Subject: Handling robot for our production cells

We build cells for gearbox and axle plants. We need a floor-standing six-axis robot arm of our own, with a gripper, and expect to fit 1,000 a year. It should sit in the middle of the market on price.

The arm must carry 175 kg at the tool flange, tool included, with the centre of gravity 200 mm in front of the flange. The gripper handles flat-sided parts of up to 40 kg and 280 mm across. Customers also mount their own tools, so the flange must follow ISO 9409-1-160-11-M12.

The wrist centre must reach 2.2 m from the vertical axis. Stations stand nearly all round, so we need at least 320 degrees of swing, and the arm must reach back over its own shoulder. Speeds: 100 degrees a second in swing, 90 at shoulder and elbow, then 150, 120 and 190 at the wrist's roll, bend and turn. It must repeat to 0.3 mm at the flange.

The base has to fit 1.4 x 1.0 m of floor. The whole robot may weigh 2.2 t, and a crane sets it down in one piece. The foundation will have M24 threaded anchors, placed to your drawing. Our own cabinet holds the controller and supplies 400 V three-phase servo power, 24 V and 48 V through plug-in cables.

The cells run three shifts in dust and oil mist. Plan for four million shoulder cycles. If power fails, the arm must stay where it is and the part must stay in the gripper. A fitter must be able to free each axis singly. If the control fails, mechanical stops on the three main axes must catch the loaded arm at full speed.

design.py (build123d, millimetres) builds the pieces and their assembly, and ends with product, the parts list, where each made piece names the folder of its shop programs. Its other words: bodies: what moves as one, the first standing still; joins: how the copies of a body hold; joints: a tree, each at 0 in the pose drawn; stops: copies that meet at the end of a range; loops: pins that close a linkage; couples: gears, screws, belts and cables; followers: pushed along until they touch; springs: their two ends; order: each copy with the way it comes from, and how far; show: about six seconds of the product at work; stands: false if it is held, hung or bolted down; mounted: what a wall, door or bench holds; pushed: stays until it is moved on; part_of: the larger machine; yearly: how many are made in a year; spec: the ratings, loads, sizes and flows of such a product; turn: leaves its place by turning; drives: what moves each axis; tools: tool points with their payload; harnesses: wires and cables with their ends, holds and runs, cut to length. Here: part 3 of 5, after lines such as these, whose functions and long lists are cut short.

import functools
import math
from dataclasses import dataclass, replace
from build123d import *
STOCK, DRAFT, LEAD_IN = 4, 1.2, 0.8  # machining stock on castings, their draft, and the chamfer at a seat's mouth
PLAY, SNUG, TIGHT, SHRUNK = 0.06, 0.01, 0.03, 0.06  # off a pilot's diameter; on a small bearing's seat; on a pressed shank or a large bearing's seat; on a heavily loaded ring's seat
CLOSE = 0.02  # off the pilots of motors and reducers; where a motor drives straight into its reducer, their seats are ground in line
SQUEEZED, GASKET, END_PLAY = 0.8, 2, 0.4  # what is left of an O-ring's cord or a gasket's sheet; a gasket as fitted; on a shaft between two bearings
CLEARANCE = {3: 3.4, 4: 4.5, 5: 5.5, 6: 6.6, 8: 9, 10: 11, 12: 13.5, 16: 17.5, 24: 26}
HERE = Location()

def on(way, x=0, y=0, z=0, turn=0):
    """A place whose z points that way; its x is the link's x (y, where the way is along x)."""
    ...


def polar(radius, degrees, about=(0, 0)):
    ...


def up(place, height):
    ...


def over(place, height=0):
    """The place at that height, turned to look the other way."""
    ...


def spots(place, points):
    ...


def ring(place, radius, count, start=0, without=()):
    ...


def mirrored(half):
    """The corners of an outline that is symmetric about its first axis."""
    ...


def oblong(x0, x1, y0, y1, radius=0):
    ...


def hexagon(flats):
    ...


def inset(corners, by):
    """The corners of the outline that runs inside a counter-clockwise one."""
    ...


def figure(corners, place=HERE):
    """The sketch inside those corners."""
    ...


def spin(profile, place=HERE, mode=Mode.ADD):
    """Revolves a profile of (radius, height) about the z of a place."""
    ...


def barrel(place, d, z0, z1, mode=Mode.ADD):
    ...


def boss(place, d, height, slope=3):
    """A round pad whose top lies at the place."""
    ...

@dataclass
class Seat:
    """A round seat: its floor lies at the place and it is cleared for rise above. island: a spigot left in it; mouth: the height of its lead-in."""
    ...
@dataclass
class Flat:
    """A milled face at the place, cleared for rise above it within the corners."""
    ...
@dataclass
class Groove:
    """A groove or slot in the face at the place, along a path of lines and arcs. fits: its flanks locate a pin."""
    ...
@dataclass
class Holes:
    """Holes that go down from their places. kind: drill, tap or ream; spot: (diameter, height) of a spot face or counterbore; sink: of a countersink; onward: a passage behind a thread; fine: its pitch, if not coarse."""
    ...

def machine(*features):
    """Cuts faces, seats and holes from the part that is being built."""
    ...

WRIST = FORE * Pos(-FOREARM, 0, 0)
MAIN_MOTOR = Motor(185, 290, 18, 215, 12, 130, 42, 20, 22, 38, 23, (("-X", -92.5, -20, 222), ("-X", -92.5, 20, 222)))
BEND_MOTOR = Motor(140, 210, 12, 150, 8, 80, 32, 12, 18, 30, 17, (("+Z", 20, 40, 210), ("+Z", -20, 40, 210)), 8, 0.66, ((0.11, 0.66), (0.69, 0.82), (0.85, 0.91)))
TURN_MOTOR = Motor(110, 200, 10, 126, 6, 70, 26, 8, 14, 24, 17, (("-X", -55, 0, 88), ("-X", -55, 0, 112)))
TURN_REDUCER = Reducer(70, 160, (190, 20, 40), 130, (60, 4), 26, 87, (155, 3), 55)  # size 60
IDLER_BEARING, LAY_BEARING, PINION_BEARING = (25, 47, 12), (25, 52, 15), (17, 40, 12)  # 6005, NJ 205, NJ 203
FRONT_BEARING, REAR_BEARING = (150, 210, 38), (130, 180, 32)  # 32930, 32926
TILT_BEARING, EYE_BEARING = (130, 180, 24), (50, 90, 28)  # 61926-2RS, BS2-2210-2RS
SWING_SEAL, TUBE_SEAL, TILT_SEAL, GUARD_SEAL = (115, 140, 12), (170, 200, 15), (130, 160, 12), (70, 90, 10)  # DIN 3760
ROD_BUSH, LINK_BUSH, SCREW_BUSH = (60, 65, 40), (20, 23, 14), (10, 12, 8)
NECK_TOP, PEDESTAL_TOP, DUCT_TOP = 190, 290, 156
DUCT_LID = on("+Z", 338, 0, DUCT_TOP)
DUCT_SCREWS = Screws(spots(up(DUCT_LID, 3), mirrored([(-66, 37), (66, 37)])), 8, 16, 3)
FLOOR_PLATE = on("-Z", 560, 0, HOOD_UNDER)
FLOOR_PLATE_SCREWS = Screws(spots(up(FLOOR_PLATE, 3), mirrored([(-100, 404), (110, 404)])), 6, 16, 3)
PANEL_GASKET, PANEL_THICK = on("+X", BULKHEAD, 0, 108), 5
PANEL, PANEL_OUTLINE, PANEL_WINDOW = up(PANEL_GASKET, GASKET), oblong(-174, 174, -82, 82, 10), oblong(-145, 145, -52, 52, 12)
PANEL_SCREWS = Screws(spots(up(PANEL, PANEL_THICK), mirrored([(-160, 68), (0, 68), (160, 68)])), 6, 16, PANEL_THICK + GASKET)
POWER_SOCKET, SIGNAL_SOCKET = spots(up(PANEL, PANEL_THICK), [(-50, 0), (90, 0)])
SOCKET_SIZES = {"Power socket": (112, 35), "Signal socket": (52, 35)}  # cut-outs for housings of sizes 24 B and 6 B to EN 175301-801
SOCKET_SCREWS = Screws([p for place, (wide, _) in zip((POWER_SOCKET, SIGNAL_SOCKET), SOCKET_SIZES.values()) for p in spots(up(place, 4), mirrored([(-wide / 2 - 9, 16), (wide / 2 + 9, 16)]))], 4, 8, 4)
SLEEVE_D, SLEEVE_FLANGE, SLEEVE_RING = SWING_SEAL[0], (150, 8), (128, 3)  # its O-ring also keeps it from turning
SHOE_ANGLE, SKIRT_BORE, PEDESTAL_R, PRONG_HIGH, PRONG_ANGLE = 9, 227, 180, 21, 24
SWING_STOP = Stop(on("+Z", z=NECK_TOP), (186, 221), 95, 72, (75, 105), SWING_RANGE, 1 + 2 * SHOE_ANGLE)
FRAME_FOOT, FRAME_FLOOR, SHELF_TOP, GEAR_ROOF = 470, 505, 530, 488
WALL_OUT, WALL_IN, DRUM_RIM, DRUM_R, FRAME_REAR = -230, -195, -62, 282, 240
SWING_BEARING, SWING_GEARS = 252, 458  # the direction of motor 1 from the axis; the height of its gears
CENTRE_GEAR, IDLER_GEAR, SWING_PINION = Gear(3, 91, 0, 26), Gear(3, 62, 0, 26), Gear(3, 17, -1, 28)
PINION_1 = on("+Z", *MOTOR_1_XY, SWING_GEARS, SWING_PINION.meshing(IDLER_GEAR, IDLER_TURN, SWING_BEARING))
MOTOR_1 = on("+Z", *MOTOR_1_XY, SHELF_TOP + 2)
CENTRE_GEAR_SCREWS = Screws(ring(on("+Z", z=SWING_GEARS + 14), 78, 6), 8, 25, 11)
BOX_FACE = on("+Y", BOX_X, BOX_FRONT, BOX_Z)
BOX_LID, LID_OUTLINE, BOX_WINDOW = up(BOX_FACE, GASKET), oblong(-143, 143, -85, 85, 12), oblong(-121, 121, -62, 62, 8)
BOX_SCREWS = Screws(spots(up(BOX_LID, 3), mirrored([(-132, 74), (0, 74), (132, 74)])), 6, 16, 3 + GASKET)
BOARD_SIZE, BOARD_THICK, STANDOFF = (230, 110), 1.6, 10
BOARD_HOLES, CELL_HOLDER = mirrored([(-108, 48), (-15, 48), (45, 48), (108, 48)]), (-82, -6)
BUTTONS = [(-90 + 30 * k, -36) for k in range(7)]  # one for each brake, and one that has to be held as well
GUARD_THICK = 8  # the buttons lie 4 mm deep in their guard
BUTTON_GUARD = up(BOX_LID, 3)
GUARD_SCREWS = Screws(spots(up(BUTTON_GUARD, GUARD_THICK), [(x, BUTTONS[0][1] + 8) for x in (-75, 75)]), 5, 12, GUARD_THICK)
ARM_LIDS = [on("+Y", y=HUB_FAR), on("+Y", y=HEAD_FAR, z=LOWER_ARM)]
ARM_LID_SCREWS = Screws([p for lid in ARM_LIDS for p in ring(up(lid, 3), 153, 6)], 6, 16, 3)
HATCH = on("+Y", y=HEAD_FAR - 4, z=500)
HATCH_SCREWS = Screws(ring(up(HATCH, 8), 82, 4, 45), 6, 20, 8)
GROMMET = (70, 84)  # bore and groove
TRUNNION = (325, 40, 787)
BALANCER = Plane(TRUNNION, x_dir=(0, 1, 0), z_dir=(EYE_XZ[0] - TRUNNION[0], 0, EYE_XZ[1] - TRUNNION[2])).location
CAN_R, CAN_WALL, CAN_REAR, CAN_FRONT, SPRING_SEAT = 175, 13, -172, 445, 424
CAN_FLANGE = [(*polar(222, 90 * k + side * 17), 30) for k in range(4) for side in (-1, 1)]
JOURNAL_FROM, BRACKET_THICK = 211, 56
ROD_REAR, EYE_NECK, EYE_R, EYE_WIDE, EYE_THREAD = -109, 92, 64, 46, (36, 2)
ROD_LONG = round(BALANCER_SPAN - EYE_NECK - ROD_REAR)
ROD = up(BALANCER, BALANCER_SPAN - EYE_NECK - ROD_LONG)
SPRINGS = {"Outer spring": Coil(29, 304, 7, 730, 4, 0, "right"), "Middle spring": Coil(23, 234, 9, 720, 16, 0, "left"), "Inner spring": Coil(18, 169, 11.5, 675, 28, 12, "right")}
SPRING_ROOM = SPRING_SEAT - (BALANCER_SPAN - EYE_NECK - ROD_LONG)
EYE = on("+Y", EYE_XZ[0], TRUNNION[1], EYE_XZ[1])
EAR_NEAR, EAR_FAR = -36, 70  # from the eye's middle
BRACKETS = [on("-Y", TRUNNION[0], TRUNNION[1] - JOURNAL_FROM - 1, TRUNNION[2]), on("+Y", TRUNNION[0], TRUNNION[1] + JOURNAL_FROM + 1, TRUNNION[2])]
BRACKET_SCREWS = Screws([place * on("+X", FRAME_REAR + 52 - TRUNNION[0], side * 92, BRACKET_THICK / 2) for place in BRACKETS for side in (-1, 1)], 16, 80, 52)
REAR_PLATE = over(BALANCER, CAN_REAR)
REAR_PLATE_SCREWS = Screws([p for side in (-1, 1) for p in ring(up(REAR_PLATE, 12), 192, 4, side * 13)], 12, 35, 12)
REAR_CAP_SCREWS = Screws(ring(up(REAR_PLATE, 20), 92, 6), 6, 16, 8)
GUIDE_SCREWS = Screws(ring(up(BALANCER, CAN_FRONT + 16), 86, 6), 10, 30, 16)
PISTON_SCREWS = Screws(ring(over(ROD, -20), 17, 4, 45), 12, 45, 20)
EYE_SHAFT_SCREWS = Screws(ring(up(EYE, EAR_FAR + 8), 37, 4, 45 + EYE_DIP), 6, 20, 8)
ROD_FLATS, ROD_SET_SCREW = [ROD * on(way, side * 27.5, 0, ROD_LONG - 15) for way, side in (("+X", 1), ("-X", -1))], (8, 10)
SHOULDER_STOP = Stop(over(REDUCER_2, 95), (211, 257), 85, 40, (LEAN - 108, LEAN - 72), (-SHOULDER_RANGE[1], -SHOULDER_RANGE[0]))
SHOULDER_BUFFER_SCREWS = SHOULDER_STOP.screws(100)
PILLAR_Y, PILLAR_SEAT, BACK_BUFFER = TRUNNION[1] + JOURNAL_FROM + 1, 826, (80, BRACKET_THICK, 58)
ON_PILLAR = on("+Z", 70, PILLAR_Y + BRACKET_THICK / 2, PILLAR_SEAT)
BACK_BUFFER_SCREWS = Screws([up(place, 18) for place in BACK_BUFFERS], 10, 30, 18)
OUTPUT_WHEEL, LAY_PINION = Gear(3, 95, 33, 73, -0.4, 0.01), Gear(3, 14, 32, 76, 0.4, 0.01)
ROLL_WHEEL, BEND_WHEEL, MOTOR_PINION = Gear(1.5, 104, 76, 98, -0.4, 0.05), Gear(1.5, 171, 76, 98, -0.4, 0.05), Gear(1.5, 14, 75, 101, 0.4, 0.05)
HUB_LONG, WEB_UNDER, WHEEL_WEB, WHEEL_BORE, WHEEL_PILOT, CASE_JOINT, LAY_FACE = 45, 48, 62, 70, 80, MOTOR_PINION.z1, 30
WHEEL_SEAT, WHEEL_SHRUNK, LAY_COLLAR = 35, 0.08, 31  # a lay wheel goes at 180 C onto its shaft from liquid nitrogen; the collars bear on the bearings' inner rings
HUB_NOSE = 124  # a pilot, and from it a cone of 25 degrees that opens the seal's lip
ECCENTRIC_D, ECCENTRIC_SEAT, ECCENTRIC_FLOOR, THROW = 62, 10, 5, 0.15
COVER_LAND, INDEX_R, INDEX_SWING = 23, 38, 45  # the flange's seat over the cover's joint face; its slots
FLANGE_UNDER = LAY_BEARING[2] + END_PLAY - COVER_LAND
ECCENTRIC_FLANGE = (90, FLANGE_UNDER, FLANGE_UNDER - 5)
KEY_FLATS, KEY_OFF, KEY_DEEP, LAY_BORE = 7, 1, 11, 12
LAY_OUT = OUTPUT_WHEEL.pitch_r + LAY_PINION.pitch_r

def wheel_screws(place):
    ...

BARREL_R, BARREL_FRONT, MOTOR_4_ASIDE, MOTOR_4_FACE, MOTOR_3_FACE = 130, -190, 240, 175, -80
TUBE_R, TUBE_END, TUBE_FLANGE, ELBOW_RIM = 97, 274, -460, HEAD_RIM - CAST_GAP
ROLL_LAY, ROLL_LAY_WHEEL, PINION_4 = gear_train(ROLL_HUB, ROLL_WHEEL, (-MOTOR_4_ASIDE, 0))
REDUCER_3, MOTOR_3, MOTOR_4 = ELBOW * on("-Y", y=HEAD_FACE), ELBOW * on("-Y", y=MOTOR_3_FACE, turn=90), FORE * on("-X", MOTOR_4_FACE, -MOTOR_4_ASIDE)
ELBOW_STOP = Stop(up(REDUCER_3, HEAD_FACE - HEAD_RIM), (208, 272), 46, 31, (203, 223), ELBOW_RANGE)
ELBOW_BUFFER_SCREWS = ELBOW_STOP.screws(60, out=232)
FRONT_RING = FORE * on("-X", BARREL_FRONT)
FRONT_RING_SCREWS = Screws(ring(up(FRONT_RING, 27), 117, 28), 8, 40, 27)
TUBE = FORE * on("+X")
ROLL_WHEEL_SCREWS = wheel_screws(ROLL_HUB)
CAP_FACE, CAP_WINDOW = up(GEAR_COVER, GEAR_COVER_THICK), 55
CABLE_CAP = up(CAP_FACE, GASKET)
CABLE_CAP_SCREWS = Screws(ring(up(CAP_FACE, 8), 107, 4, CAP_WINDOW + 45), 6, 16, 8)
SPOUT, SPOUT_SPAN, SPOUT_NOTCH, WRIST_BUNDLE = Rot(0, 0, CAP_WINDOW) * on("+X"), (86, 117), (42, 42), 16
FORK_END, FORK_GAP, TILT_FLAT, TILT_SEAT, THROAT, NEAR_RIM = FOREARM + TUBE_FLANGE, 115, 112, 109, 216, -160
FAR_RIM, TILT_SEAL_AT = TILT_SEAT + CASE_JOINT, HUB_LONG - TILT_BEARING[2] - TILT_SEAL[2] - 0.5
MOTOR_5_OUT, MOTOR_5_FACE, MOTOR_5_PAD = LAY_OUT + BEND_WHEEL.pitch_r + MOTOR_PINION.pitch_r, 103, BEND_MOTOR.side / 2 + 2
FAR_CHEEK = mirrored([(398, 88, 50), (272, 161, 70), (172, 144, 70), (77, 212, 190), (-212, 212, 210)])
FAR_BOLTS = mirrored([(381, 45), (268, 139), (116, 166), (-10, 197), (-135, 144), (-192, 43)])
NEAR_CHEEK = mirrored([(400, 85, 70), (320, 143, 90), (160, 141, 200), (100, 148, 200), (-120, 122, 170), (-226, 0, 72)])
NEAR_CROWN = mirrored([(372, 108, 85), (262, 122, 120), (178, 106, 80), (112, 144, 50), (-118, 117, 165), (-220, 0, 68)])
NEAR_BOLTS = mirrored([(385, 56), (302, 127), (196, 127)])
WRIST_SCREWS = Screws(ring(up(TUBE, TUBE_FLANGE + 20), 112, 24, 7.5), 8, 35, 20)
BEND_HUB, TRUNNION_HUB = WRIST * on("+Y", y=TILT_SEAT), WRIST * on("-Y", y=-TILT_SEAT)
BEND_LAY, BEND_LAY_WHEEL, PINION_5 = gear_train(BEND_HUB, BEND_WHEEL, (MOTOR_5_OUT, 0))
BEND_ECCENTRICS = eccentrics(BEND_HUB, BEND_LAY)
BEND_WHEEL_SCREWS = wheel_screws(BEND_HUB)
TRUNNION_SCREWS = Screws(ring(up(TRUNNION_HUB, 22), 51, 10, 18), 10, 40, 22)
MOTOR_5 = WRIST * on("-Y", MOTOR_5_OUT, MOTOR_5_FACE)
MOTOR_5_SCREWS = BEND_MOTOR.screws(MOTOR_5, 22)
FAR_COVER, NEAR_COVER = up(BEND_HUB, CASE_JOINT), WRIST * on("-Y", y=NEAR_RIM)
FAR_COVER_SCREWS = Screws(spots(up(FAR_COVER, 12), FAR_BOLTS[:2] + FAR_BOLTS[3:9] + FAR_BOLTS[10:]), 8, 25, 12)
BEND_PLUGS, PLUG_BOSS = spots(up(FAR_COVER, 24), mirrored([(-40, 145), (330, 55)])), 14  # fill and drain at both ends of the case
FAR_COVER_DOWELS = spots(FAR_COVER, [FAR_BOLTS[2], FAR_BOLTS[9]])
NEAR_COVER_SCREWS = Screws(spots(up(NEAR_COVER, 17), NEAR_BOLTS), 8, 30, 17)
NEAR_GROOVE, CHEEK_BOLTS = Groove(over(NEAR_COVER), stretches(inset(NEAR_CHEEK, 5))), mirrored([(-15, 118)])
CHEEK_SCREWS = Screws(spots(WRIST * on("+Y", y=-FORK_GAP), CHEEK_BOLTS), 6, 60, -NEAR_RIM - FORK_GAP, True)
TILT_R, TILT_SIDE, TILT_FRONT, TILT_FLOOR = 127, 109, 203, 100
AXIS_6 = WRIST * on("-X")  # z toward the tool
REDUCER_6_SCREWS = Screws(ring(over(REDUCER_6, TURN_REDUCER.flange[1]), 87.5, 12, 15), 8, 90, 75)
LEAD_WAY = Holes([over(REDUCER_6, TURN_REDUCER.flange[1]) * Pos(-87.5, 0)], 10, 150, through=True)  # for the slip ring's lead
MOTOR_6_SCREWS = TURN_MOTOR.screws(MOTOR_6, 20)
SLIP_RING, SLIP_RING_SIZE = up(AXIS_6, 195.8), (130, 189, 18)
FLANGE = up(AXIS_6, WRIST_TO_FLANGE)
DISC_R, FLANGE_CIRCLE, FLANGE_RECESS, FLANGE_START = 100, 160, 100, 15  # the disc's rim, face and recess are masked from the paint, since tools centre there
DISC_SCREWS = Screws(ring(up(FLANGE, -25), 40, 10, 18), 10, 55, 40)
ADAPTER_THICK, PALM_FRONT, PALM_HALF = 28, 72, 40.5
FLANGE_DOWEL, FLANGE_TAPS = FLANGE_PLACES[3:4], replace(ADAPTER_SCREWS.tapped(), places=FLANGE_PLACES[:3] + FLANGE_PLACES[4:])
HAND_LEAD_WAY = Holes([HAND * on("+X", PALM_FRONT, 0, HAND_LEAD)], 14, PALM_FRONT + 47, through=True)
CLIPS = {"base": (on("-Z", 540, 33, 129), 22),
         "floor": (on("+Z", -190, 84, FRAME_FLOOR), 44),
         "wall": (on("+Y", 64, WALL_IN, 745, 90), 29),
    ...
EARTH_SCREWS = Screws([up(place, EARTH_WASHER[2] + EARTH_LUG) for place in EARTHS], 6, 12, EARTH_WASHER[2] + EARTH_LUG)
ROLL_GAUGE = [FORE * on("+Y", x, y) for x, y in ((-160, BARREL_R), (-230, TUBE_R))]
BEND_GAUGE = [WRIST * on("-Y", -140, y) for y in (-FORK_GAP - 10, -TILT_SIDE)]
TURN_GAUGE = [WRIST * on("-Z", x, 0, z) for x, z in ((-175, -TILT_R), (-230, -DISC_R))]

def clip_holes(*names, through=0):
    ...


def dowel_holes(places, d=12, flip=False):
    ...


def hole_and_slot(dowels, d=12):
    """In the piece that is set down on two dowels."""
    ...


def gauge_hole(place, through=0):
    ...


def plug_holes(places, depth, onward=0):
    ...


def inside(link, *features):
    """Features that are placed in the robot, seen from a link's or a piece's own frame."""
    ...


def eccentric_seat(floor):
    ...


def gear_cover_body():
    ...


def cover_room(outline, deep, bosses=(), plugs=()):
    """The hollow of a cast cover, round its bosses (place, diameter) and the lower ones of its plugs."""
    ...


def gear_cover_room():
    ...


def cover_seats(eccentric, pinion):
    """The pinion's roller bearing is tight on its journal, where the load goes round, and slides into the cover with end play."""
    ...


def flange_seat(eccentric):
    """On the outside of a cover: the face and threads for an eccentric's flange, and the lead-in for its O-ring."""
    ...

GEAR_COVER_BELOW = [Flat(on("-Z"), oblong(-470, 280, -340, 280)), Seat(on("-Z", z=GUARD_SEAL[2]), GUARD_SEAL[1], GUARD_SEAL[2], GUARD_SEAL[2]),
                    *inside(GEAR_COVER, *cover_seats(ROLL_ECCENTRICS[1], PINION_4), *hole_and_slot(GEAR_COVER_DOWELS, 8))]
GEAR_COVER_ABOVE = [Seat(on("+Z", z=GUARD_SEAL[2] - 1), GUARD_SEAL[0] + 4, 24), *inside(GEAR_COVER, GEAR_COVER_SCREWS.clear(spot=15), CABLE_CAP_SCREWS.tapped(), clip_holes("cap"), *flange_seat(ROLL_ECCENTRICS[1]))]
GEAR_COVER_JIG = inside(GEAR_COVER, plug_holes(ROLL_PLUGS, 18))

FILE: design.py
def make_gear_cover():
    with BuildPart() as part:
        add(gear_cover_body())
        add(gear_cover_room(), mode=Mode.SUBTRACT)
        machine(*GEAR_COVER_BELOW, *GEAR_COVER_ABOVE, *GEAR_COVER_JIG)
    return part.part


def spout(more, foot):
    """The outline that lies so much outside the drafted notch in the cable cap, down to a height."""
    half, top, slope = SPOUT_NOTCH[0] / 2 + more, SPOUT_NOTCH[1] + more, math.tan(math.radians(4))
    return [(foot * slope - half, foot), (half - foot * slope, foot), (half - top * slope, top, 10 + more), (top * slope - half, top, 10 + more)]

@functools.cache
def cable_cap_body():
    with BuildPart() as part:
        spin([(0, -STOCK), (116, -STOCK), (115, 9, 2), (98, 9, 2), (95, 72, 16), (0, 72)])
        extrude(figure(spout(6, -STOCK), up(SPOUT, SPOUT_SPAN[1])), -37)
    return part.part


@functools.cache
def cable_cap_room():
    with BuildPart() as part:
        spin([(0, -STOCK - 1), (92.5, -STOCK - 1), (89, 66, 10), (0, 66)])
        extrude(figure(spout(0, -STOCK - 1), up(SPOUT, 60)), 70)
    return part.part


CABLE_CAP_BELOW = [Flat(on("-Z"), oblong(-210, 210, -210, 210))]
CABLE_CAP_ABOVE = inside(CABLE_CAP, CABLE_CAP_SCREWS.clear(spot=4, past=0.5 - GASKET))


def make_cable_cap():
    with BuildPart() as part:
        add(cable_cap_body())
        add(cable_cap_room(), mode=Mode.SUBTRACT)
        machine(*CABLE_CAP_BELOW, *CABLE_CAP_ABOVE)
    return part.part


# ================================================================ forearm tube: z as the arm housing's x
TUBE_SHOULDER, WRIST_PILOT = BARREL_FRONT + 4, 190
TUBE_BORE = [(WHEEL_BORE / 2, 245), (52, 225), (52, -170), (86, -240), (86, TUBE_FLANGE - 5)]
TUBE_PROFILE = [((WRIST_PILOT - PLAY) / 2, TUBE_FLANGE - 5, -1), ((WRIST_PILOT - PLAY) / 2, TUBE_FLANGE), (125, TUBE_FLANGE, -1), (125, TUBE_FLANGE + 20, -2), (TUBE_R, TUBE_FLANGE + 20, 2),
                (TUBE_R, BARREL_FRONT - 29, -1), (TUBE_SEAL[0] / 2, BARREL_FRONT - 29), (TUBE_SEAL[0] / 2, TUBE_SHOULDER, -1.5), ((FRONT_BEARING[0] + SHRUNK) / 2, TUBE_SHOULDER),
                ((FRONT_BEARING[0] + SHRUNK) / 2, TUBE_SHOULDER + 40), (64, TUBE_SHOULDER + 60), (64, TUBE_END, -1), ((WHEEL_PILOT - PLAY) / 2, TUBE_END), ((WHEEL_PILOT - PLAY) / 2, TUBE_END + 4, -0.8),
                (WHEEL_BORE / 2, TUBE_END + 4), *TUBE_BORE]
TUBE_HOLES = inside(TUBE, WRIST_SCREWS.clear(), ROLL_WHEEL_SCREWS.tapped(), gauge_hole(ROLL_GAUGE[1]))


def make_forearm_tube():
    with BuildPart() as part:
        spin(TUBE_PROFILE)
        machine(*TUBE_HOLES)
    return part.part


# ================================================================ wrist fork and its covers
FORK_SIDE = mirrored([(385, 96, 30), (330, 122, 80), (250, 124, 20), (THROAT, 78, 30)])


@functools.cache
def fork_body():
    with BuildPart() as part:
        extrude(figure(FAR_CHEEK, on("+Y", y=FORK_GAP)), FAR_RIM + STOCK - FORK_GAP)
        fillet(part.edges().group_by(Axis.Y)[0], 9)
        with BuildPart() as cheek:
            extrude(figure(NEAR_CHEEK, on("-Y", y=-FORK_GAP)), STOCK - NEAR_RIM - FORK_GAP)
            fillet(cheek.edges().group_by(Axis.Y)[-1], 9)
        extrude(figure(FORK_SIDE, on("-Y")), FORK_GAP + 5, both=True)
        extrude(figure(oblong(128, 168, -150, 150, 4), on("-Y", y=-FORK_GAP - 10)), 30)  # pads
        boss(on("-Y", LAY_OUT, FORK_GAP - ECCENTRIC_FLOOR), 72, ECCENTRIC_FLOOR + 1, 30)
        spin([(0, 290), (108, 290), (126, 340, 60), (126, FORK_END + STOCK), (0, FORK_END + STOCK)], on("+X"))
    return part.part


@functools.cache
def fork_room():
    with BuildPart() as part:
        extrude(figure(inset(FAR_CHEEK, 9), on("+Y", y=FORK_GAP + 10)), 90)
        extrude(figure(inset(NEAR_CHEEK, 10), on("-Y", y=-FORK_GAP - 10)), 45)
        for way in ("+Y", "-Y"):
            barrel(on(way), 204, FORK_GAP, TILT_SEAT + HUB_LONG + STOCK, Mode.SUBTRACT)
            spin([(0, FORK_GAP - 5), (68, FORK_GAP - 5), (68, FORK_GAP + 10), (84, FORK_GAP + 24), (84, 165), (0, 165)], on(way))
        barrel(WRIST.inverse() * BEND_ECCENTRICS[0], 88, -9, ECCENTRIC_SEAT + STOCK, Mode.SUBTRACT)
        for place in spots(on("+Y", y=FAR_RIM), FAR_BOLTS) + spots(on("-Y", y=NEAR_RIM), NEAR_BOLTS):
            barrel(place, 22, -26, 20, Mode.SUBTRACT)
        for place in CHEEK_SCREWS.places:
            barrel(WRIST.inverse() * place, 20, -60, 0, Mode.SUBTRACT)
        barrel(WRIST.inverse() * CLIPS["cheek"][0], 24, -15, 0, Mode.SUBTRACT)
        extrude(figure(inset(FORK_SIDE, 10), on("-Y", y=MOTOR_5_FACE - STOCK)), 235)
        extrude(figure(oblong(0, MOTOR_5_PAD + STOCK, -MOTOR_5_PAD - STOCK, MOTOR_5_PAD + STOCK, 25), on("-Y", MOTOR_5_OUT, MOTOR_5_FACE - STOCK)), 230)  # room for the motor's side and the cutter
        spin([(0, 330), (91, 330), (91, FORK_END + 10), (0, FORK_END + 10)], on("+X"))
        extrude(figure([(350, -135), (389, -135), (389, -116), (408, -94), (408, 0), (350, 0)], on("+Z")), 40, both=True)  # the cables' way past the motor
        barrel(on("+Y", MOTOR_5_OUT), BEND_MOTOR.pilot - 2 * STOCK, 90, 130)
    return part.part


def tilt_seat(hub):
    """The bearing's seat, and under it the seal's, with a shoulder."""
    return [Seat(up(hub, HUB_LONG), 208, 5), Seat(up(hub, HUB_LONG - TILT_BEARING[2]), TILT_BEARING[1] + PLAY / 2, TILT_BEARING[2], TILT_BEARING[2]),
            Seat(up(hub, TILT_SEAL_AT), TILT_SEAL[1], TILT_SEAL[2] + 0.5, TILT_SEAL[2] + 0.5), Seat(up(hub, 5), 144, 4)]


FORK_FAR = inside(WRIST, Flat(FAR_COVER, oblong(-310, 500, -310, 310)), *tilt_seat(BEND_HUB), *eccentric_seat(BEND_ECCENTRICS[0]), FAR_COVER_SCREWS.tapped(), dowel_holes(FAR_COVER_DOWELS, 8))
FORK_NEAR = inside(WRIST, Flat(NEAR_COVER, oblong(-310, 500, -250, 250)), *tilt_seat(TRUNNION_HUB), NEAR_COVER_SCREWS.tapped(), clip_holes("cheek"), gauge_hole(BEND_GAUGE[0], 11))
FORK_MOTOR = inside(WRIST, Flat(MOTOR_5, oblong(-MOTOR_5_PAD, MOTOR_5_PAD, -MOTOR_5_PAD, MOTOR_5_PAD, 25)), Seat(up(MOTOR_5, -23), BEND_MOTOR.pilot + PLAY / 2, 23, 23), MOTOR_5_SCREWS.tapped())
FORK_JIG = inside(WRIST, CHEEK_SCREWS.clear())
FORK_BEHIND = [Flat(on("+X", FORK_END), oblong(-230, 230, -230, 230)), Seat(on("+X", FORK_END - 7), WRIST_PILOT, 7, 7), WRIST_SCREWS.tapped().within(WRIST)]


def make_fork():
    with BuildPart() as part:
        add(fork_body())
        add(fork_room(), mode=Mode.SUBTRACT)
        machine(*FORK_FAR, *FORK_NEAR, *FORK_MOTOR, *FORK_BEHIND, *FORK_JIG)
    return part.part


@functools.cache
def far_cover_body():
    with BuildPart() as part:
        extrude(figure(FAR_CHEEK, on("+Z", z=-STOCK)), 24 + STOCK, taper=5)
        fillet(part.edges().group_by(Axis.Z)[-1], 16)
    return part.part


@functools.cache
def far_cover_room():
    return cover_room(inset(FAR_CHEEK, 29), 16, [(Pos(LAY_OUT, 0), 98), (Pos(MOTOR_5_OUT, 0), 58)], [FAR_COVER.inverse() * place for place in BEND_PLUGS])


FAR_COVER_BELOW = [Flat(on("-Z"), oblong(-310, 500, -310, 310)), *inside(FAR_COVER, *cover_seats(BEND_ECCENTRICS[1], PINION_5), *hole_and_slot(FAR_COVER_DOWELS, 8))]
FAR_COVER_ABOVE = inside(FAR_COVER, FAR_COVER_SCREWS.clear(spot=13), *flange_seat(BEND_ECCENTRICS[1]))
FAR_COVER_JIG = inside(FAR_COVER, plug_holes(BEND_PLUGS, PLUG_BOSS + 1))


def make_far_cover():
    with BuildPart() as part:
        add(far_cover_body())
        add(far_cover_room(), mode=Mode.SUBTRACT)
        machine(*FAR_COVER_BELOW, *FAR_COVER_ABOVE, *FAR_COVER_JIG)
    return part.part


@functools.cache
def near_cover_body():
    with BuildPart() as part:
        extrude(figure(NEAR_CROWN), 38, taper=4)
        fillet(part.edges().group_by(Axis.Z)[-1], 10)
        extrude(figure(NEAR_CHEEK, on("+Z", z=-STOCK)), 8 + STOCK, taper=3)
        for place in spots(up(HERE, NEAR_COVER_SCREWS.grip + 3), NEAR_BOLTS):
            boss(place, 21, 14)
        spin([(0, 34), (99, 34, 3), (105, 39), (0, 39)], mode=Mode.SUBTRACT)
    return part.part


@functools.cache
def near_cover_room():
    return cover_room(inset(NEAR_CROWN, 7), 29, [(place, 18) for place in spots(HERE, CHEEK_BOLTS)])


NEAR_COVER_BELOW = [Flat(on("-Z"), oblong(-310, 500, -250, 250)), *inside(NEAR_COVER, NEAR_GROOVE, CHEEK_SCREWS.tapped())]
NEAR_COVER_ABOVE = inside(NEAR_COVER, NEAR_COVER_SCREWS.clear(spot=32))


def make_near_cover():
    with BuildPart() as part:
        add(near_cover_body())
        add(near_cover_room(), mode=Mode.SUBTRACT)
        machine(*NEAR_COVER_BELOW, *NEAR_COVER_ABOVE)
    return part.part


# ================================================================ tilt housing
@functools.cache
def tilt_housing_body():
    with BuildPart() as part:
        spin([(0, -120), (88, -120, 25), (90, 10, 40), (TILT_R, 65, 30), (TILT_R, TILT_FRONT - 14, 3), (TILT_R - 8, TILT_FRONT - 12), (TILT_R - 8, TILT_FRONT + STOCK), (0, TILT_FRONT + STOCK)], on("-X"))
        extrude(figure(mirrored([(TILT_SIDE, 0), (TILT_SIDE - 3, 130), (3 - TILT_SIDE, 130), (-TILT_SIDE, 0)]), on("+X")), 250, both=True, mode=Mode.INTERSECT)
        barrel(on("+Y"), 144, -TILT_FLAT - STOCK, TILT_FLAT + STOCK)
    return part.part


@functools.cache
def tilt_housing_room():
    with BuildPart() as part:
        spin([(0, -110), (78, -110, 15), (78, TILT_FLOOR + STOCK), (91, TILT_FLOOR + STOCK), (91, TILT_FRONT + 10), (0, TILT_FRONT + 10)], on("-X"))
        barrel(on("-Y"), WHEEL_BORE, 50, TILT_FLAT + 10)
    return part.part


TILT_AHEAD = inside(WRIST, Flat(up(AXIS_6, TILT_FRONT), oblong(-220, 220, -220, 220)), Seat(up(AXIS_6, TILT_FLOOR), TURN_REDUCER.flange[0], TILT_FRONT - TILT_FLOOR, TILT_FRONT - TILT_FLOOR))
TILT_SIDES = [inside(WRIST, Seat(up(hub, 3), 150, 5), Seat(hub, HUB_NOSE, 3, 3), screws.tapped()) for hub, screws in ((BEND_HUB, BEND_WHEEL_SCREWS), (TRUNNION_HUB, TRUNNION_SCREWS))]
TILT_JIG = inside(WRIST, REDUCER_6_SCREWS.tapped(), Holes([up(LEAD_WAY.places[0], -75)], LEAD_WAY.d, 72, through=True), replace(gauge_hole(BEND_GAUGE[1]), depth=7), gauge_hole(TURN_GAUGE[0]))


def make_tilt_housing():
    with BuildPart() as part:
        add(tilt_housing_body())
        add(tilt_housing_room(), mode=Mode.SUBTRACT)
        machine(*TILT_AHEAD, *TILT_SIDES[0], *TILT_SIDES[1], *TILT_JIG)
    return part.part


# ================================================================ gears and shafts
def shaft_profile(*steps, bore=0):
    """A shaft from (diameter, from, to); its ends and outside corners are chamfered."""
    profile = [(bore / 2, steps[0][1])]
    for before, (d, z0, z1), after in zip([(0,), *steps], steps, [*steps[1:], (0,)]):
        profile += [(d / 2, z0, -0.5 * (d > before[0] + 2.5)), (d / 2, z1, -0.5 * (d > after[0] + 2.5))]
    return profile + [(bore / 2, steps[-1][2])]


def blank(gear):
    return 2 * gear.tip_r, gear.z0, gear.z1


def rim(gear):
    return [(gear.tip_r, gear.z0), (gear.tip_r, gear.z1)]


def shank(motor, motor_place, pinion_place):
    """The end of a pinion that is shrunk into its motor's shaft."""
    end = (pinion_place.inverse() * up(motor_place, -motor.shaft_out)).position.Z
    deep = (pinion_place.inverse() * up(motor_place, motor.bore_deep - 2 - motor.shaft_out)).position.Z
    return (motor.bore + TIGHT, *sorted((round(end), round(deep))))


CENTRE_GEAR_PROFILE = [(61, 3, -0.5), (90 + PLAY / 2, 3), (90 + PLAY / 2, 0, -0.8), *rim(CENTRE_GEAR), (120, 26), (120, 14, 3), (61, 14, -0.5)]
CENTRE_GEAR_HOLES = inside(on("+Z", z=SWING_GEARS), CENTRE_GEAR_SCREWS.clear())
IDLER_BORE, LAY_JOURNAL, PINION_JOURNAL, HUB_D = IDLER_BEARING[1] - SNUG, LAY_BEARING[0] + 2 * SNUG, PINION_BEARING[0] + SNUG, TILT_BEARING[0] + TIGHT
IDLER_PROFILE = [(IDLER_BORE / 2, 0, -0.8), *rim(IDLER_GEAR), (IDLER_BORE / 2, 26, -0.8), (IDLER_BORE / 2, 13), (21, 13), (21, 11), (IDLER_BORE / 2, 11)]
IDLER_PIN_PROFILE = [(CLEARANCE[12] / 2, -5), (15.5, -5, -0.5), (15.5, -1 - END_PLAY), (IDLER_BEARING[0] / 2, -1 - END_PLAY), (IDLER_BEARING[0] / 2, 25), ((IDLER_BEARING[0] - 0.04) / 2, 26),
                     ((IDLER_BEARING[0] - 0.04) / 2, 45, -1), (CLEARANCE[12] / 2, 45)]
SWING_SHANK, ROLL_SHANK, BEND_SHANK = shank(MAIN_MOTOR, MOTOR_1, PINION_1), shank(MAIN_MOTOR, MOTOR_4, PINION_4), shank(BEND_MOTOR, MOTOR_5, PINION_5)
PINION_STEM, PINION_NECK = 29, (18, 52, MOTOR_PINION.z0)
SWING_PINION_PROFILE = shaft_profile(blank(SWING_PINION), (42, SWING_PINION.z1, SWING_SHANK[1]), SWING_SHANK)
PINION_END = [PINION_NECK, blank(MOTOR_PINION), (PINION_JOURNAL, MOTOR_PINION.z1, CASE_JOINT + PINION_BEARING[2])]
ROLL_PINION_PROFILE = shaft_profile(ROLL_SHANK, (PINION_STEM, ROLL_SHANK[2], PINION_NECK[1]), *PINION_END)
BEND_PINION_PROFILE = shaft_profile(BEND_SHANK, (PINION_STEM, BEND_SHANK[2], PINION_NECK[1]), *PINION_END)
LAY_SHAFT_PROFILE = shaft_profile((LAY_JOURNAL, LAY_FACE - LAY_BEARING[2], LAY_FACE), (LAY_COLLAR, LAY_FACE, LAY_PINION.z0), blank(LAY_PINION),
                                  (WHEEL_SEAT + WHEEL_SHRUNK, LAY_PINION.z1, ROLL_WHEEL.z1), (LAY_COLLAR, ROLL_WHEEL.z1, CASE_JOINT),
                                  (LAY_JOURNAL, CASE_JOINT, CASE_JOINT + LAY_BEARING[2]), bore=LAY_BORE)
HUB_END = [((HUB_NOSE - PLAY / 2) / 2, 0, -0.5), ((HUB_NOSE - PLAY / 2) / 2, 3.5), (HUB_D / 2, 10)]
WHEEL_HUB_PROFILE = [(WHEEL_BORE / 2, 5), (WHEEL_PILOT / 2, 5), (WHEEL_PILOT / 2, 0, -0.8), *HUB_END, (HUB_D / 2, WEB_UNDER, -0.5),
                     ((WHEEL_PILOT + TIGHT) / 2, WEB_UNDER), ((WHEEL_PILOT + TIGHT) / 2, WHEEL_WEB, -0.8), (WHEEL_BORE / 2, WHEEL_WEB, -1)]
OUTPUT_WHEEL_PROFILE = [(WHEEL_PILOT / 2, WEB_UNDER, -0.8), (112, WEB_UNDER, 3), (112, OUTPUT_WHEEL.z0), *rim(OUTPUT_WHEEL),  # the rim reaches over the bearing
                        (124, OUTPUT_WHEEL.z1), (124, WHEEL_WEB, 4), (WHEEL_PILOT / 2, WHEEL_WEB, -0.5)]
SETTING_RING_PROFILE = oblong(65.1, 70, HUB_LONG, WEB_UNDER)  # ground to the measured gap, it sets the preload of its axis' two bearings
ECCENTRIC_BORE, TURNED_R, UNDERCUT = LAY_BEARING[1] + CLOSE, LAY_BEARING[1] / 2 - THROW - PLAY, (53, 2)
ECCENTRIC_R, RELIEF_R, RELIEF_DEEP, ECCENTRIC_RING = (ECCENTRIC_D - CLOSE) / 2, 22, 1, (57, 3)
ECCENTRIC_NECK = (ECCENTRIC_D - 2 * SQUEEZED * ECCENTRIC_RING[1], -5, -1)
ECCENTRIC_CUP = [(ECCENTRIC_R, LAY_BEARING[2], -0.8), (TURNED_R, LAY_BEARING[2], -1), (TURNED_R, UNDERCUT[1]), (UNDERCUT[0] / 2, UNDERCUT[1]), (UNDERCUT[0] / 2, 0),
                 (RELIEF_R, 0), (RELIEF_R, -RELIEF_DEEP), (0, -RELIEF_DEEP)]
INNER_ECCENTRIC_PROFILE = [(0, -ECCENTRIC_FLOOR), (ECCENTRIC_R, -ECCENTRIC_FLOOR, -0.8), *ECCENTRIC_CUP]
ECCENTRIC_PROFILE = [(0, -20), (13, -20, -1), (13, ECCENTRIC_FLANGE[2]), *[(ECCENTRIC_FLANGE[0] / 2, z, -0.5) for z in ECCENTRIC_FLANGE[:0:-1]], (ECCENTRIC_R, FLANGE_UNDER),
                     (ECCENTRIC_R, ECCENTRIC_NECK[1]), *[(ECCENTRIC_NECK[0] / 2, z) for z in ECCENTRIC_NECK[1:]], (ECCENTRIC_R, ECCENTRIC_NECK[2]), *ECCENTRIC_CUP]
KEY, KEY_HOLE = Pos(KEY_OFF, 0), KEY_FLATS + 2 * PLAY
KEY_LONG = KEY_DEEP + CASE_JOINT - LAY_FACE + 2 * LAY_BEARING[2] + ECCENTRIC_FLOOR - 0.5
ECCENTRIC_HOLES = [Holes([up(KEY, -RELIEF_DEEP)], KEY_FLATS, KEY_DEEP + 1), Holes(ring(over(HERE, ECCENTRIC_FLANGE[2]), 22, 2), 6, 6)]
ECCENTRIC_SLOTS = [Groove(over(HERE, ECCENTRIC_FLANGE[2]) * Rot(0, 0, 120 * k), [(polar(INDEX_R, -INDEX_SWING), polar(INDEX_R, INDEX_SWING), (INDEX_R, 0), INDEX_R)], CLEARANCE[5], 5.5) for k in range(3)]
WHEEL_HOLES = [wheel_screws(HERE).clear()]


def lay_wheel_profile(gear):
    return [(WHEEL_SEAT / 2, gear.z0, -0.8), *rim(gear), (WHEEL_SEAT / 2, gear.z1, -0.8)]


def make_centre_gear():
    with BuildPart() as part:
        spin(CENTRE_GEAR_PROFILE)
        machine(*CENTRE_GEAR_HOLES, CENTRE_GEAR)
    return part.part


def make_idler_gear():
    with BuildPart() as part:
        spin(IDLER_PROFILE)
        machine(IDLER_GEAR)
    return part.part


def make_idler_pin():
    with BuildPart() as part:
        spin(IDLER_PIN_PROFILE)
    return part.part


def make_swing_pinion():
    with BuildPart() as part:
        spin(SWING_PINION_PROFILE)
        machine(SWING_PINION)
    return part.part


def make_roll_pinion():
    with BuildPart() as part:
        spin(ROLL_PINION_PROFILE)
        machine(MOTOR_PINION)
    return part.part


def make_bend_pinion():
    with BuildPart() as part:
        spin(BEND_PINION_PROFILE)
        machine(MOTOR_PINION)
    return part.part


def make_lay_shaft():
    with BuildPart() as part:
        spin(LAY_SHAFT_PROFILE)
        machine(LAY_PINION)
    return part.part


def make_roll_wheel():
    with BuildPart() as part:
        spin(lay_wheel_profile(ROLL_WHEEL))
        machine(ROLL_WHEEL)
    return part.part


def make_bend_wheel():
    with BuildPart() as part:
        spin(lay_wheel_profile(BEND_WHEEL))
        machine(BEND_WHEEL)
    return part.part


def make_setting_ring():
    with BuildPart() as part:
        spin(SETTING_RING_PROFILE)
    return part.part


def make_output_wheel():
    with BuildPart() as part:
        spin(OUTPUT_WHEEL_PROFILE)
        machine(*WHEEL_HOLES, OUTPUT_WHEEL)
    return part.part


def make_wheel_hub():
    with BuildPart() as part:
        spin(WHEEL_HUB_PROFILE)
        machine(*WHEEL_HOLES)
    return part.part


def make_eccentric():
    with BuildPart() as part:
        spin(ECCENTRIC_PROFILE)
        barrel(Pos(THROW, 0), ECCENTRIC_BORE, 0, LAY_BEARING[2], Mode.SUBTRACT)
        machine(*ECCENTRIC_HOLES, *ECCENTRIC_SLOTS)
        extrude(figure(hexagon(KEY_HOLE), KEY), -KEY_DEEP, mode=Mode.SUBTRACT)
    return part.part


def make_inner_eccentric():
    with BuildPart() as part:
        spin(INNER_ECCENTRIC_PROFILE)
        barrel(Pos(THROW, 0), ECCENTRIC_BORE, 0, LAY_BEARING[2], Mode.SUBTRACT)
        extrude(figure(hexagon(KEY_HOLE), KEY), -ECCENTRIC_FLOOR, mode=Mode.SUBTRACT)
    return part.part


def make_eccentric_key():
    with BuildPart() as part:
        extrude(figure(hexagon(KEY_FLATS)), KEY_LONG)
    return part.part


# ================================================================ turned pieces of the joints
SLEEVE_LONG = FRAME_FLOOR + 4 - PEDESTAL_TOP
CABLE_SLEEVE_PROFILE = [(50, -SLEEVE_FLANGE[1], 3), (SLEEVE_FLANGE[0] / 2 - 0.1, -SLEEVE_FLANGE[1], -1), (SLEEVE_FLANGE[0] / 2 - 0.1, 0), (SLEEVE_D / 2, 0),
                        (SLEEVE_D / 2, SLEEVE_LONG - 7), (SLEEVE_D / 2 - 2.5, SLEEVE_LONG), (50, SLEEVE_LONG, 3)]  # its cone opens the seal's lip
CABLE_GUARD_PROFILE = [(30, WHEEL_WEB - 22, 2), ((WHEEL_BORE + SHRUNK) / 2, WHEEL_WEB - 22, -1), ((WHEEL_BORE + SHRUNK) / 2, WHEEL_WEB), (38, WHEEL_WEB), (38, WHEEL_WEB + 4, -0.5), (GUARD_SEAL[0] / 2, WHEEL_WEB + 4),
                       (GUARD_SEAL[0] / 2, CASE_JOINT + 11), (GUARD_SEAL[0] / 2 - 2, CASE_JOINT + 16), (30, CASE_JOINT + 16, 2)]
FRONT_RING_PROFILE = [(TUBE_SEAL[1] / 2, -3.5, -0.8), ((FRONT_BEARING[1] - PLAY) / 2, -3.5, -0.8), ((FRONT_BEARING[1] - PLAY) / 2, 0), (BARREL_R, 0, -1), (BARREL_R, 18, 3), (126, 18), (126, 27, -1.5),
                      (87, 27, -0.5), (87, 2 + TUBE_SEAL[2]), (TUBE_SEAL[1] / 2, 2 + TUBE_SEAL[2])]
FRONT_RING_HOLES = inside(FRONT_RING, FRONT_RING_SCREWS.clear())
TRUNNION_PROFILE = [(WHEEL_BORE / 2, 0, -1), *HUB_END, (HUB_D / 2, HUB_LONG), (70, HUB_LONG), (70, HUB_LONG + 4, -1), (60.5, HUB_LONG + 4, -1),
                    (60.5, TRUNNION_SCREWS.grip), (WHEEL_BORE / 2, TRUNNION_SCREWS.grip, 5)]
TRUNNION_HOLES = inside(TRUNNION_HUB, TRUNNION_SCREWS.clear())
MOUNT_SEATS = [(d + PLAY / 2) / 2 for d in (TURN_MOTOR.pilot, TURN_REDUCER.case)]
MOTOR_MOUNT_PROFILE = [(MOUNT_SEATS[0], TILT_FLOOR, -0.8), ((TURN_REDUCER.flange[0] - PLAY) / 2, TILT_FLOOR, -1), ((TURN_REDUCER.flange[0] - PLAY) / 2, 155, -0.5),
                       (MOUNT_SEATS[1] + 1.1, 155), (MOUNT_SEATS[1], 152), (MOUNT_SEATS[1], 123), (MOUNT_SEATS[0], 123, -0.5)]  # a cone of 20 degrees leads the O-ring in
MOTOR_MOUNT_HOLES = inside(AXIS_6, REDUCER_6_SCREWS.clear(), replace(LEAD_WAY, depth=76), MOTOR_6_SCREWS.tapped())
TOOL_DISC_PROFILE = [(12, -60), (TURN_REDUCER.spigot[0] / 2, -60), (TURN_REDUCER.spigot[0] / 2, -65, -0.8), (SLIP_RING_SIZE[0] / 2 - 0.15, -65, -1), (SLIP_RING_SIZE[0] / 2 - 0.15, -46), (DISC_R, -46, -1), (DISC_R, 0, -1.5),
                     (FLANGE_RECESS / 2, 0, -1), (FLANGE_RECESS / 2, -25), (12, -25)]
TOOL_DISC_HOLES = inside(FLANGE, DISC_SCREWS.clear(), FLANGE_TAPS, dowel_holes(FLANGE_DOWEL), HAND_LEAD_WAY, gauge_hole(TURN_GAUGE[1]))


def make_cable_sleeve():
    with BuildPart() as part:
        spin(CABLE_SLEEVE_PROFILE)
    return part.part


def make_cable_guard():
    with BuildPart() as part:
        spin(CABLE_GUARD_PROFILE)
    return part.part


def make_front_ring():
    with BuildPart() as part:
        spin(FRONT_RING_PROFILE)
        machine(*FRONT_RING_HOLES)
    return part.part


def make_trunnion():
    with BuildPart() as part:
        spin(TRUNNION_PROFILE)
        machine(*TRUNNION_HOLES)
    return part.part


def make_motor_mount():
    with BuildPart() as part:
        spin(MOTOR_MOUNT_PROFILE)
        machine(*MOTOR_MOUNT_HOLES)
    return part.part


def make_tool_disc():
    with BuildPart() as part:
        spin(TOOL_DISC_PROFILE)
        machine(*TOOL_DISC_HOLES)
    return part.part


# ================================================================ the balancer's inside
ROD_R, STUD_LONG, GUIDE_FROM, GUIDE_TO = (ROD_BUSH[0] - PLAY) / 2, 50, 205, CAN_FRONT + GUIDE_SCREWS.grip
SOCKET_THREAD, SOCKET_DEEP, STUD_RELIEF = 55, 62, (33, -EYE_NECK - 4, -EYE_NECK)
ROD_PROFILE = [(0, 0), (ROD_R, 0, -1), (ROD_R, ROD_LONG, -2), (EYE_THREAD[0] / 2, ROD_LONG), (EYE_THREAD[0] / 2, ROD_LONG - SOCKET_THREAD), (17, ROD_LONG - SOCKET_THREAD),
               (17, ROD_LONG - SOCKET_DEEP), (0, ROD_LONG - SOCKET_DEEP)]
ROD_HOLES = inside(ROD, PISTON_SCREWS.tapped(), Holes(ROD_FLATS[:1], ROD_SET_SCREW[0], 12, "tap", True))
ROD_SIDES = inside(ROD, *[Flat(place, oblong(-70, 70, *sorted((-15 * side, 70 * side)))) for place, side in zip(ROD_FLATS, (1, -1))])

PISTON_R, PISTON_STEPS = 146, [coil.seat for coil in SPRINGS.values()] + [40]
PISTON_SEATS = [corner for coil, top in zip(SPRINGS.values(), PISTON_STEPS[1:]) for corner in ((coil.inner_r - 1, coil.seat), (coil.inner_r - 1, top, -1))]
PISTON_PROFILE = [(6, -20), (70, -20, 10), (PISTON_R, -8, 2), (PISTON_R, PISTON_STEPS[0], -1), *PISTON_SEATS, (ROD_BUSH[0] / 2, PISTON_STEPS[-1], -1), (ROD_BUSH[0] / 2, 0), (6, 0)]
PISTON_HOLES = inside(ROD, PISTON_SCREWS.clear())
GUIDE_PROFILE = [(ROD_BUSH[1] / 2, GUIDE_FROM, -1), (39, GUIDE_FROM), (45, GUIDE_FROM + 25), (45, 370), (65 - PLAY / 2, 392), (65 - PLAY / 2, CAN_FRONT), (100, CAN_FRONT), (100, GUIDE_TO, 3),
                 (ROD_BUSH[1] / 2, GUIDE_TO, -1), (ROD_BUSH[1] / 2, GUIDE_TO - ROD_BUSH[2]), (31, GUIDE_TO - ROD_BUSH[2]), (31, GUIDE_FROM + ROD_BUSH[2]), (ROD_BUSH[1] / 2, GUIDE_FROM + ROD_BUSH[2])]
GUIDE_HOLES = inside(BALANCER, GUIDE_SCREWS.clear())
REAR_CAP_PROFILE = [(80, 12), (103, 12), (103, 20, -1), (83, 20), (48, 36), (5, 36), (5, 24), (50, 24)]
PURGE_PLUG = up(REAR_PLATE, 36)
REAR_CAP_HOLES = inside(REAR_PLATE, REAR_CAP_SCREWS.clear(), plug_holes([PURGE_PLUG], 13))
EYE_PROFILE = [(0, -EYE_NECK - STUD_LONG), (EYE_THREAD[0] / 2, -EYE_NECK - STUD_LONG, -2), (EYE_THREAD[0] / 2, STUD_RELIEF[1]), (STUD_RELIEF[0] / 2, STUD_RELIEF[1]),
               (STUD_RELIEF[0] / 2, -EYE_NECK), (28, -EYE_NECK), (28, -EYE_R - 4, 6), (EYE_R, -32, 50), (EYE_R, EYE_R, 56), (0, EYE_R)]
EYE_FLATS = [Flat(up(on(way), EYE_WIDE / 2), oblong(-160, 160, -190, 190), 45) for way in ("+X", "-X")]
EYE_SEATS = [Seat(on("+X", -EYE_BEARING[2] / 2), EYE_BEARING[1] - SHRUNK, (EYE_WIDE + EYE_BEARING[2]) / 2, (EYE_WIDE + EYE_BEARING[2]) / 2), Seat(on("+X", -EYE_WIDE / 2 - 1), 80, 13)]
EYE_SHAFT_PROFILE = shaft_profile((EYE_BEARING[0] - 0.04, EAR_NEAR - 30, EYE_BEARING[2] / 2), (60 - PLAY, EYE_BEARING[2] / 2, EAR_FAR), (86, EAR_FAR, EAR_FAR + 8))
EYE_SHAFT_HOLES = inside(EYE, EYE_SHAFT_SCREWS.clear())
EYE_SPACER_PROFILE = oblong(EYE_BEARING[0] / 2 + 0.1, 29.5, EAR_NEAR, -EYE_BEARING[2] / 2, -0.5)
BRACKET_FOOT = FRAME_REAR - TRUNNION[0]
BRACKET_OUTLINE = mirrored([(60, 66, 65), (BRACKET_FOOT + 55, 66, 8), (BRACKET_FOOT + 55, 110, 3), (BRACKET_FOOT - STOCK, 110, 3)])
BRACKET_KNOB = BRACKET_THICK + 10
BRACKET_PLUGS = [up(place, BRACKET_KNOB) for place in BRACKETS]
BRACKET_SEAT = [Flat(on("-Z"), oblong(-200, 200, -200, 200)), Seat(on("-Z", z=ROD_BUSH[2] + 1), ROD_BUSH[1], ROD_BUSH[2] + 1, ROD_BUSH[2] + 1)]
BRACKET_PORT = [plug_holes([on("-Z", z=ROD_BUSH[2] + 1)], BRACKET_KNOB - ROD_BUSH[2])]
BRACKET_SOLE = [Flat(on("-X", BRACKET_FOOT), oblong(-200, 200, -200, 200))]
BRACKET_HOLES = inside(BRACKETS[0], BRACKET_SCREWS.clear(spot=4).only(0, 1))


def make_pull_rod():
    with BuildPart() as part:
        spin(ROD_PROFILE)
        machine(*ROD_SIDES, *ROD_HOLES)
    return part.part


def make_piston():
    with BuildPart() as part:
        spin(PISTON_PROFILE)
        machine(*PISTON_HOLES)
    return part.part


def make_guide_sleeve():
    with BuildPart() as part:
        spin(GUIDE_PROFILE)
        machine(*GUIDE_HOLES)
    return part.part


def make_rear_cap():
    with BuildPart() as part:
        spin(REAR_CAP_PROFILE)
        machine(*REAR_CAP_HOLES)
    return part.part


def make_rod_eye():
    with BuildPart() as part:
        spin(EYE_PROFILE)
        machine(*EYE_FLATS, *EYE_SEATS)
    return part.part


def make_eye_shaft():
    with BuildPart() as part:
        spin(EYE_SHAFT_PROFILE)
        machine(*EYE_SHAFT_HOLES)
    return part.part


def make_eye_spacer():
    with BuildPart() as part:
        spin(EYE_SPACER_PROFILE)
    return part.part


def trunnion_bracket_body():
    with BuildPart() as part:
        extrude(figure(BRACKET_OUTLINE, up(HERE, -STOCK)), BRACKET_THICK + STOCK, taper=DRAFT)
        boss(up(HERE, BRACKET_KNOB), 32, 11, 8)
    return part.part


def make_trunnion_bracket():
    with BuildPart() as part:
        add(trunnion_bracket_body())
        machine(*BRACKET_SEAT, *BRACKET_SOLE, *BRACKET_PORT, *BRACKET_HOLES)
    return part.part


def spring_tube(coil):
    with BuildPart() as part:
        spin(oblong(coil.inner_r, coil.outer / 2, 0, coil.fitted(SPRING_ROOM)))
    return part.part


def make_outer_spring():
    return spring_tube(SPRINGS["Outer spring"])


def make_middle_spring():
    return spring_tube(SPRINGS["Middle spring"])


def make_inner_spring():
    return spring_tube(SPRINGS["Inner spring"])


# ================================================================ buffers
def buffer_holes(stop, screws):
    """Countersunk from both sides, so that one piece serves both ends of the travel."""
    hole = screws.clear().only(0).within(stop.buffers[0])
    return [hole, replace(hole, places=[over(hole.places[0], -stop.high)])]


SHOULDER_BUFFER_HOLES, ELBOW_BUFFER_HOLES = buffer_holes(SHOULDER_STOP, SHOULDER_BUFFER_SCREWS), buffer_holes(ELBOW_STOP, ELBOW_BUFFER_SCREWS)
BACK_BUFFER_HOLES = inside(ON_PILLAR, BACK_BUFFER_SCREWS.clear(spot=BACK_BUFFER[2]).only(0))


def make_swing_buffer():
    with BuildPart() as part:
        extrude(figure(SWING_STOP.outline), SWING_STOP.high)
    return part.part


def make_buffer_shoe():
    """A wedge whose two faces point at the swing's axis."""
    wedge = mirrored([(r - sum(SWING_STOP.radii) / 2, r * math.tan(math.radians(SHOE_ANGLE / 2))) for r in SWING_STOP.radii])
    with BuildPart() as part:
        extrude(figure(wedge, on("-Y")), SWING_STOP.high / 2, both=True)
    return part.part


def make_shoulder_buffer():
    with BuildPart() as part:
        extrude(figure(SHOULDER_STOP.outline), SHOULDER_STOP.high)
        machine(*SHOULDER_BUFFER_HOLES)
    return part.part


def make_back_buffer():
    with BuildPart() as part:
        Box(*BACK_BUFFER, align=(Align.CENTER, Align.CENTER, Align.MIN))
        machine(*BACK_BUFFER_HOLES)
    return part.part


def make_elbow_buffer():
    with BuildPart() as part:
        extrude(figure(ELBOW_STOP.outline), ELBOW_STOP.high)
        machine(*ELBOW_BUFFER_HOLES)
    return part.part


# ================================================================ plates and lids
SHEET = 3
CONNECTOR_GASKET, LID_GASKET = (PANEL_OUTLINE, PANEL_WINDOW, PANEL_SCREWS.clear().within(PANEL_GASKET)), (LID_OUTLINE, BOX_WINDOW, BOX_SCREWS.clear().within(BOX_FACE))
CAP_GASKET = (230, 196, CABLE_CAP_SCREWS.clear().within(CAP_FACE))
PANEL_TAPS = inside(PANEL, SOCKET_SCREWS.tapped(through=PANEL_THICK + 1), EARTH_SCREWS.tapped(through=PANEL_THICK + 1).only(2))
LID_TAPS = inside(BOX_LID, GUARD_SCREWS.tapped(through=SHEET + 1))
GUARD_HOLES = inside(BUTTON_GUARD, GUARD_SCREWS.clear())
HATCH_TAPS = inside(HATCH, clip_holes("hatch", through=9))
REAR_PLATE_TAPS = inside(REAR_PLATE, REAR_CAP_SCREWS.tapped(through=13))


def make_duct_lid():
    with BuildPart() as part:
        extrude(figure(oblong(-78, 78, -49, 49, 6)), SHEET)
        machine(DUCT_SCREWS.clear().within(DUCT_LID))
    return part.part


def make_floor_plate():
    with BuildPart() as part:
        extrude(figure(oblong(-164, 166, -422, 422, 6)), SHEET)
        machine(FLOOR_PLATE_SCREWS.clear().within(FLOOR_PLATE))
    return part.part


def make_connector_plate():
    with BuildPart() as part:
        extrude(figure(PANEL_OUTLINE), PANEL_THICK)
        for place, (wide, high) in zip((POWER_SOCKET, SIGNAL_SOCKET), SOCKET_SIZES.values()):
            extrude(figure(oblong(-wide / 2, wide / 2, -high / 2, high / 2, 3), PANEL.inverse() * place), -PANEL_THICK, mode=Mode.SUBTRACT)
        machine(PANEL_SCREWS.clear().within(PANEL), *PANEL_TAPS)
    return part.part


def gasket(outline, window, holes):
    """As thick as its sheet, before it is squeezed."""
    with BuildPart() as part:
        extrude(figure(outline), GASKET / SQUEEZED)
        extrude(figure(window), GASKET / SQUEEZED, mode=Mode.SUBTRACT)
        machine(holes)
    return part.part


def on_face(place):
    return up(place, (GASKET - GASKET / SQUEEZED) / 2)


def make_connector_gasket():
    return gasket(*CONNECTOR_GASKET)


def make_lid_gasket():
    return gasket(*LID_GASKET)


def make_cap_gasket():
    with BuildPart() as part:
        spin(oblong(CAP_GASKET[1] / 2, CAP_GASKET[0] / 2, 0, GASKET / SQUEEZED))
        machine(CAP_GASKET[2])
    return part.part


def make_board_lid():
    with BuildPart() as part:
        extrude(figure(LID_OUTLINE), SHEET)
        machine(BOX_SCREWS.clear().within(BOX_LID), Holes(spots(up(HERE, SHEET), BOARD_HOLES), 4.2, 4, through=True), Holes(spots(up(HERE, SHEET), BUTTONS), 14, 4, through=True), *LID_TAPS)
    return part.part


def make_button_guard():
    (left, y), (right, _) = BUTTONS[0], BUTTONS[-1]
    with BuildPart() as part:
        extrude(figure(oblong(left - 18, right + 18, y - 18, y + 18, 8)), GUARD_THICK)
        machine(*GUARD_HOLES, Holes(spots(up(HERE, GUARD_THICK), BUTTONS), 19, GUARD_THICK + 1, through=True))
    return part.part


def make_arm_lid():
    with BuildPart() as part:
        spin(oblong(GROMMET[1] / 2, 161, 0, SHEET))
        machine(ARM_LID_SCREWS.clear().only(*range(6)).within(ARM_LIDS[0]))
    return part.part


def make_arm_hatch():
    with BuildPart() as part:
        barrel(HERE, 186, 0, HATCH_SCREWS.grip)
        machine(HATCH_SCREWS.clear().within(HATCH), *HATCH_TAPS)
    return part.part


def make_rear_plate():
    with BuildPart() as part:
        extrude(figure(CAN_FLANGE), REAR_PLATE_SCREWS.grip)
        barrel(HERE, 150, 0, REAR_PLATE_SCREWS.grip, Mode.SUBTRACT)
        machine(REAR_PLATE_SCREWS.clear().within(REAR_PLATE), *REAR_PLATE_TAPS)
    return part.part


def make_measurement_board():
    with BuildPart() as part:
        extrude(figure(oblong(-BOARD_SIZE[0] / 2, BOARD_SIZE[0] / 2, -BOARD_SIZE[1] / 2, BOARD_SIZE[1] / 2)), BOARD_THICK)
        machine(Holes(spots(up(HERE, BOARD_THICK), BOARD_HOLES) + ring(Pos(*CELL_HOLDER, BOARD_THICK), 7.5, 2, 90), 3.2, 2, through=True))
    return part.part


# ================================================================ gripper
ADAPTER_PROFILE = [(31, -5), ((FLANGE_RECESS - PLAY) / 2, -5, -1), ((FLANGE_RECESS - PLAY) / 2, 0), (108, 0, -1), (108, ADAPTER_THICK, 4), (31, ADAPTER_THICK, -1)]
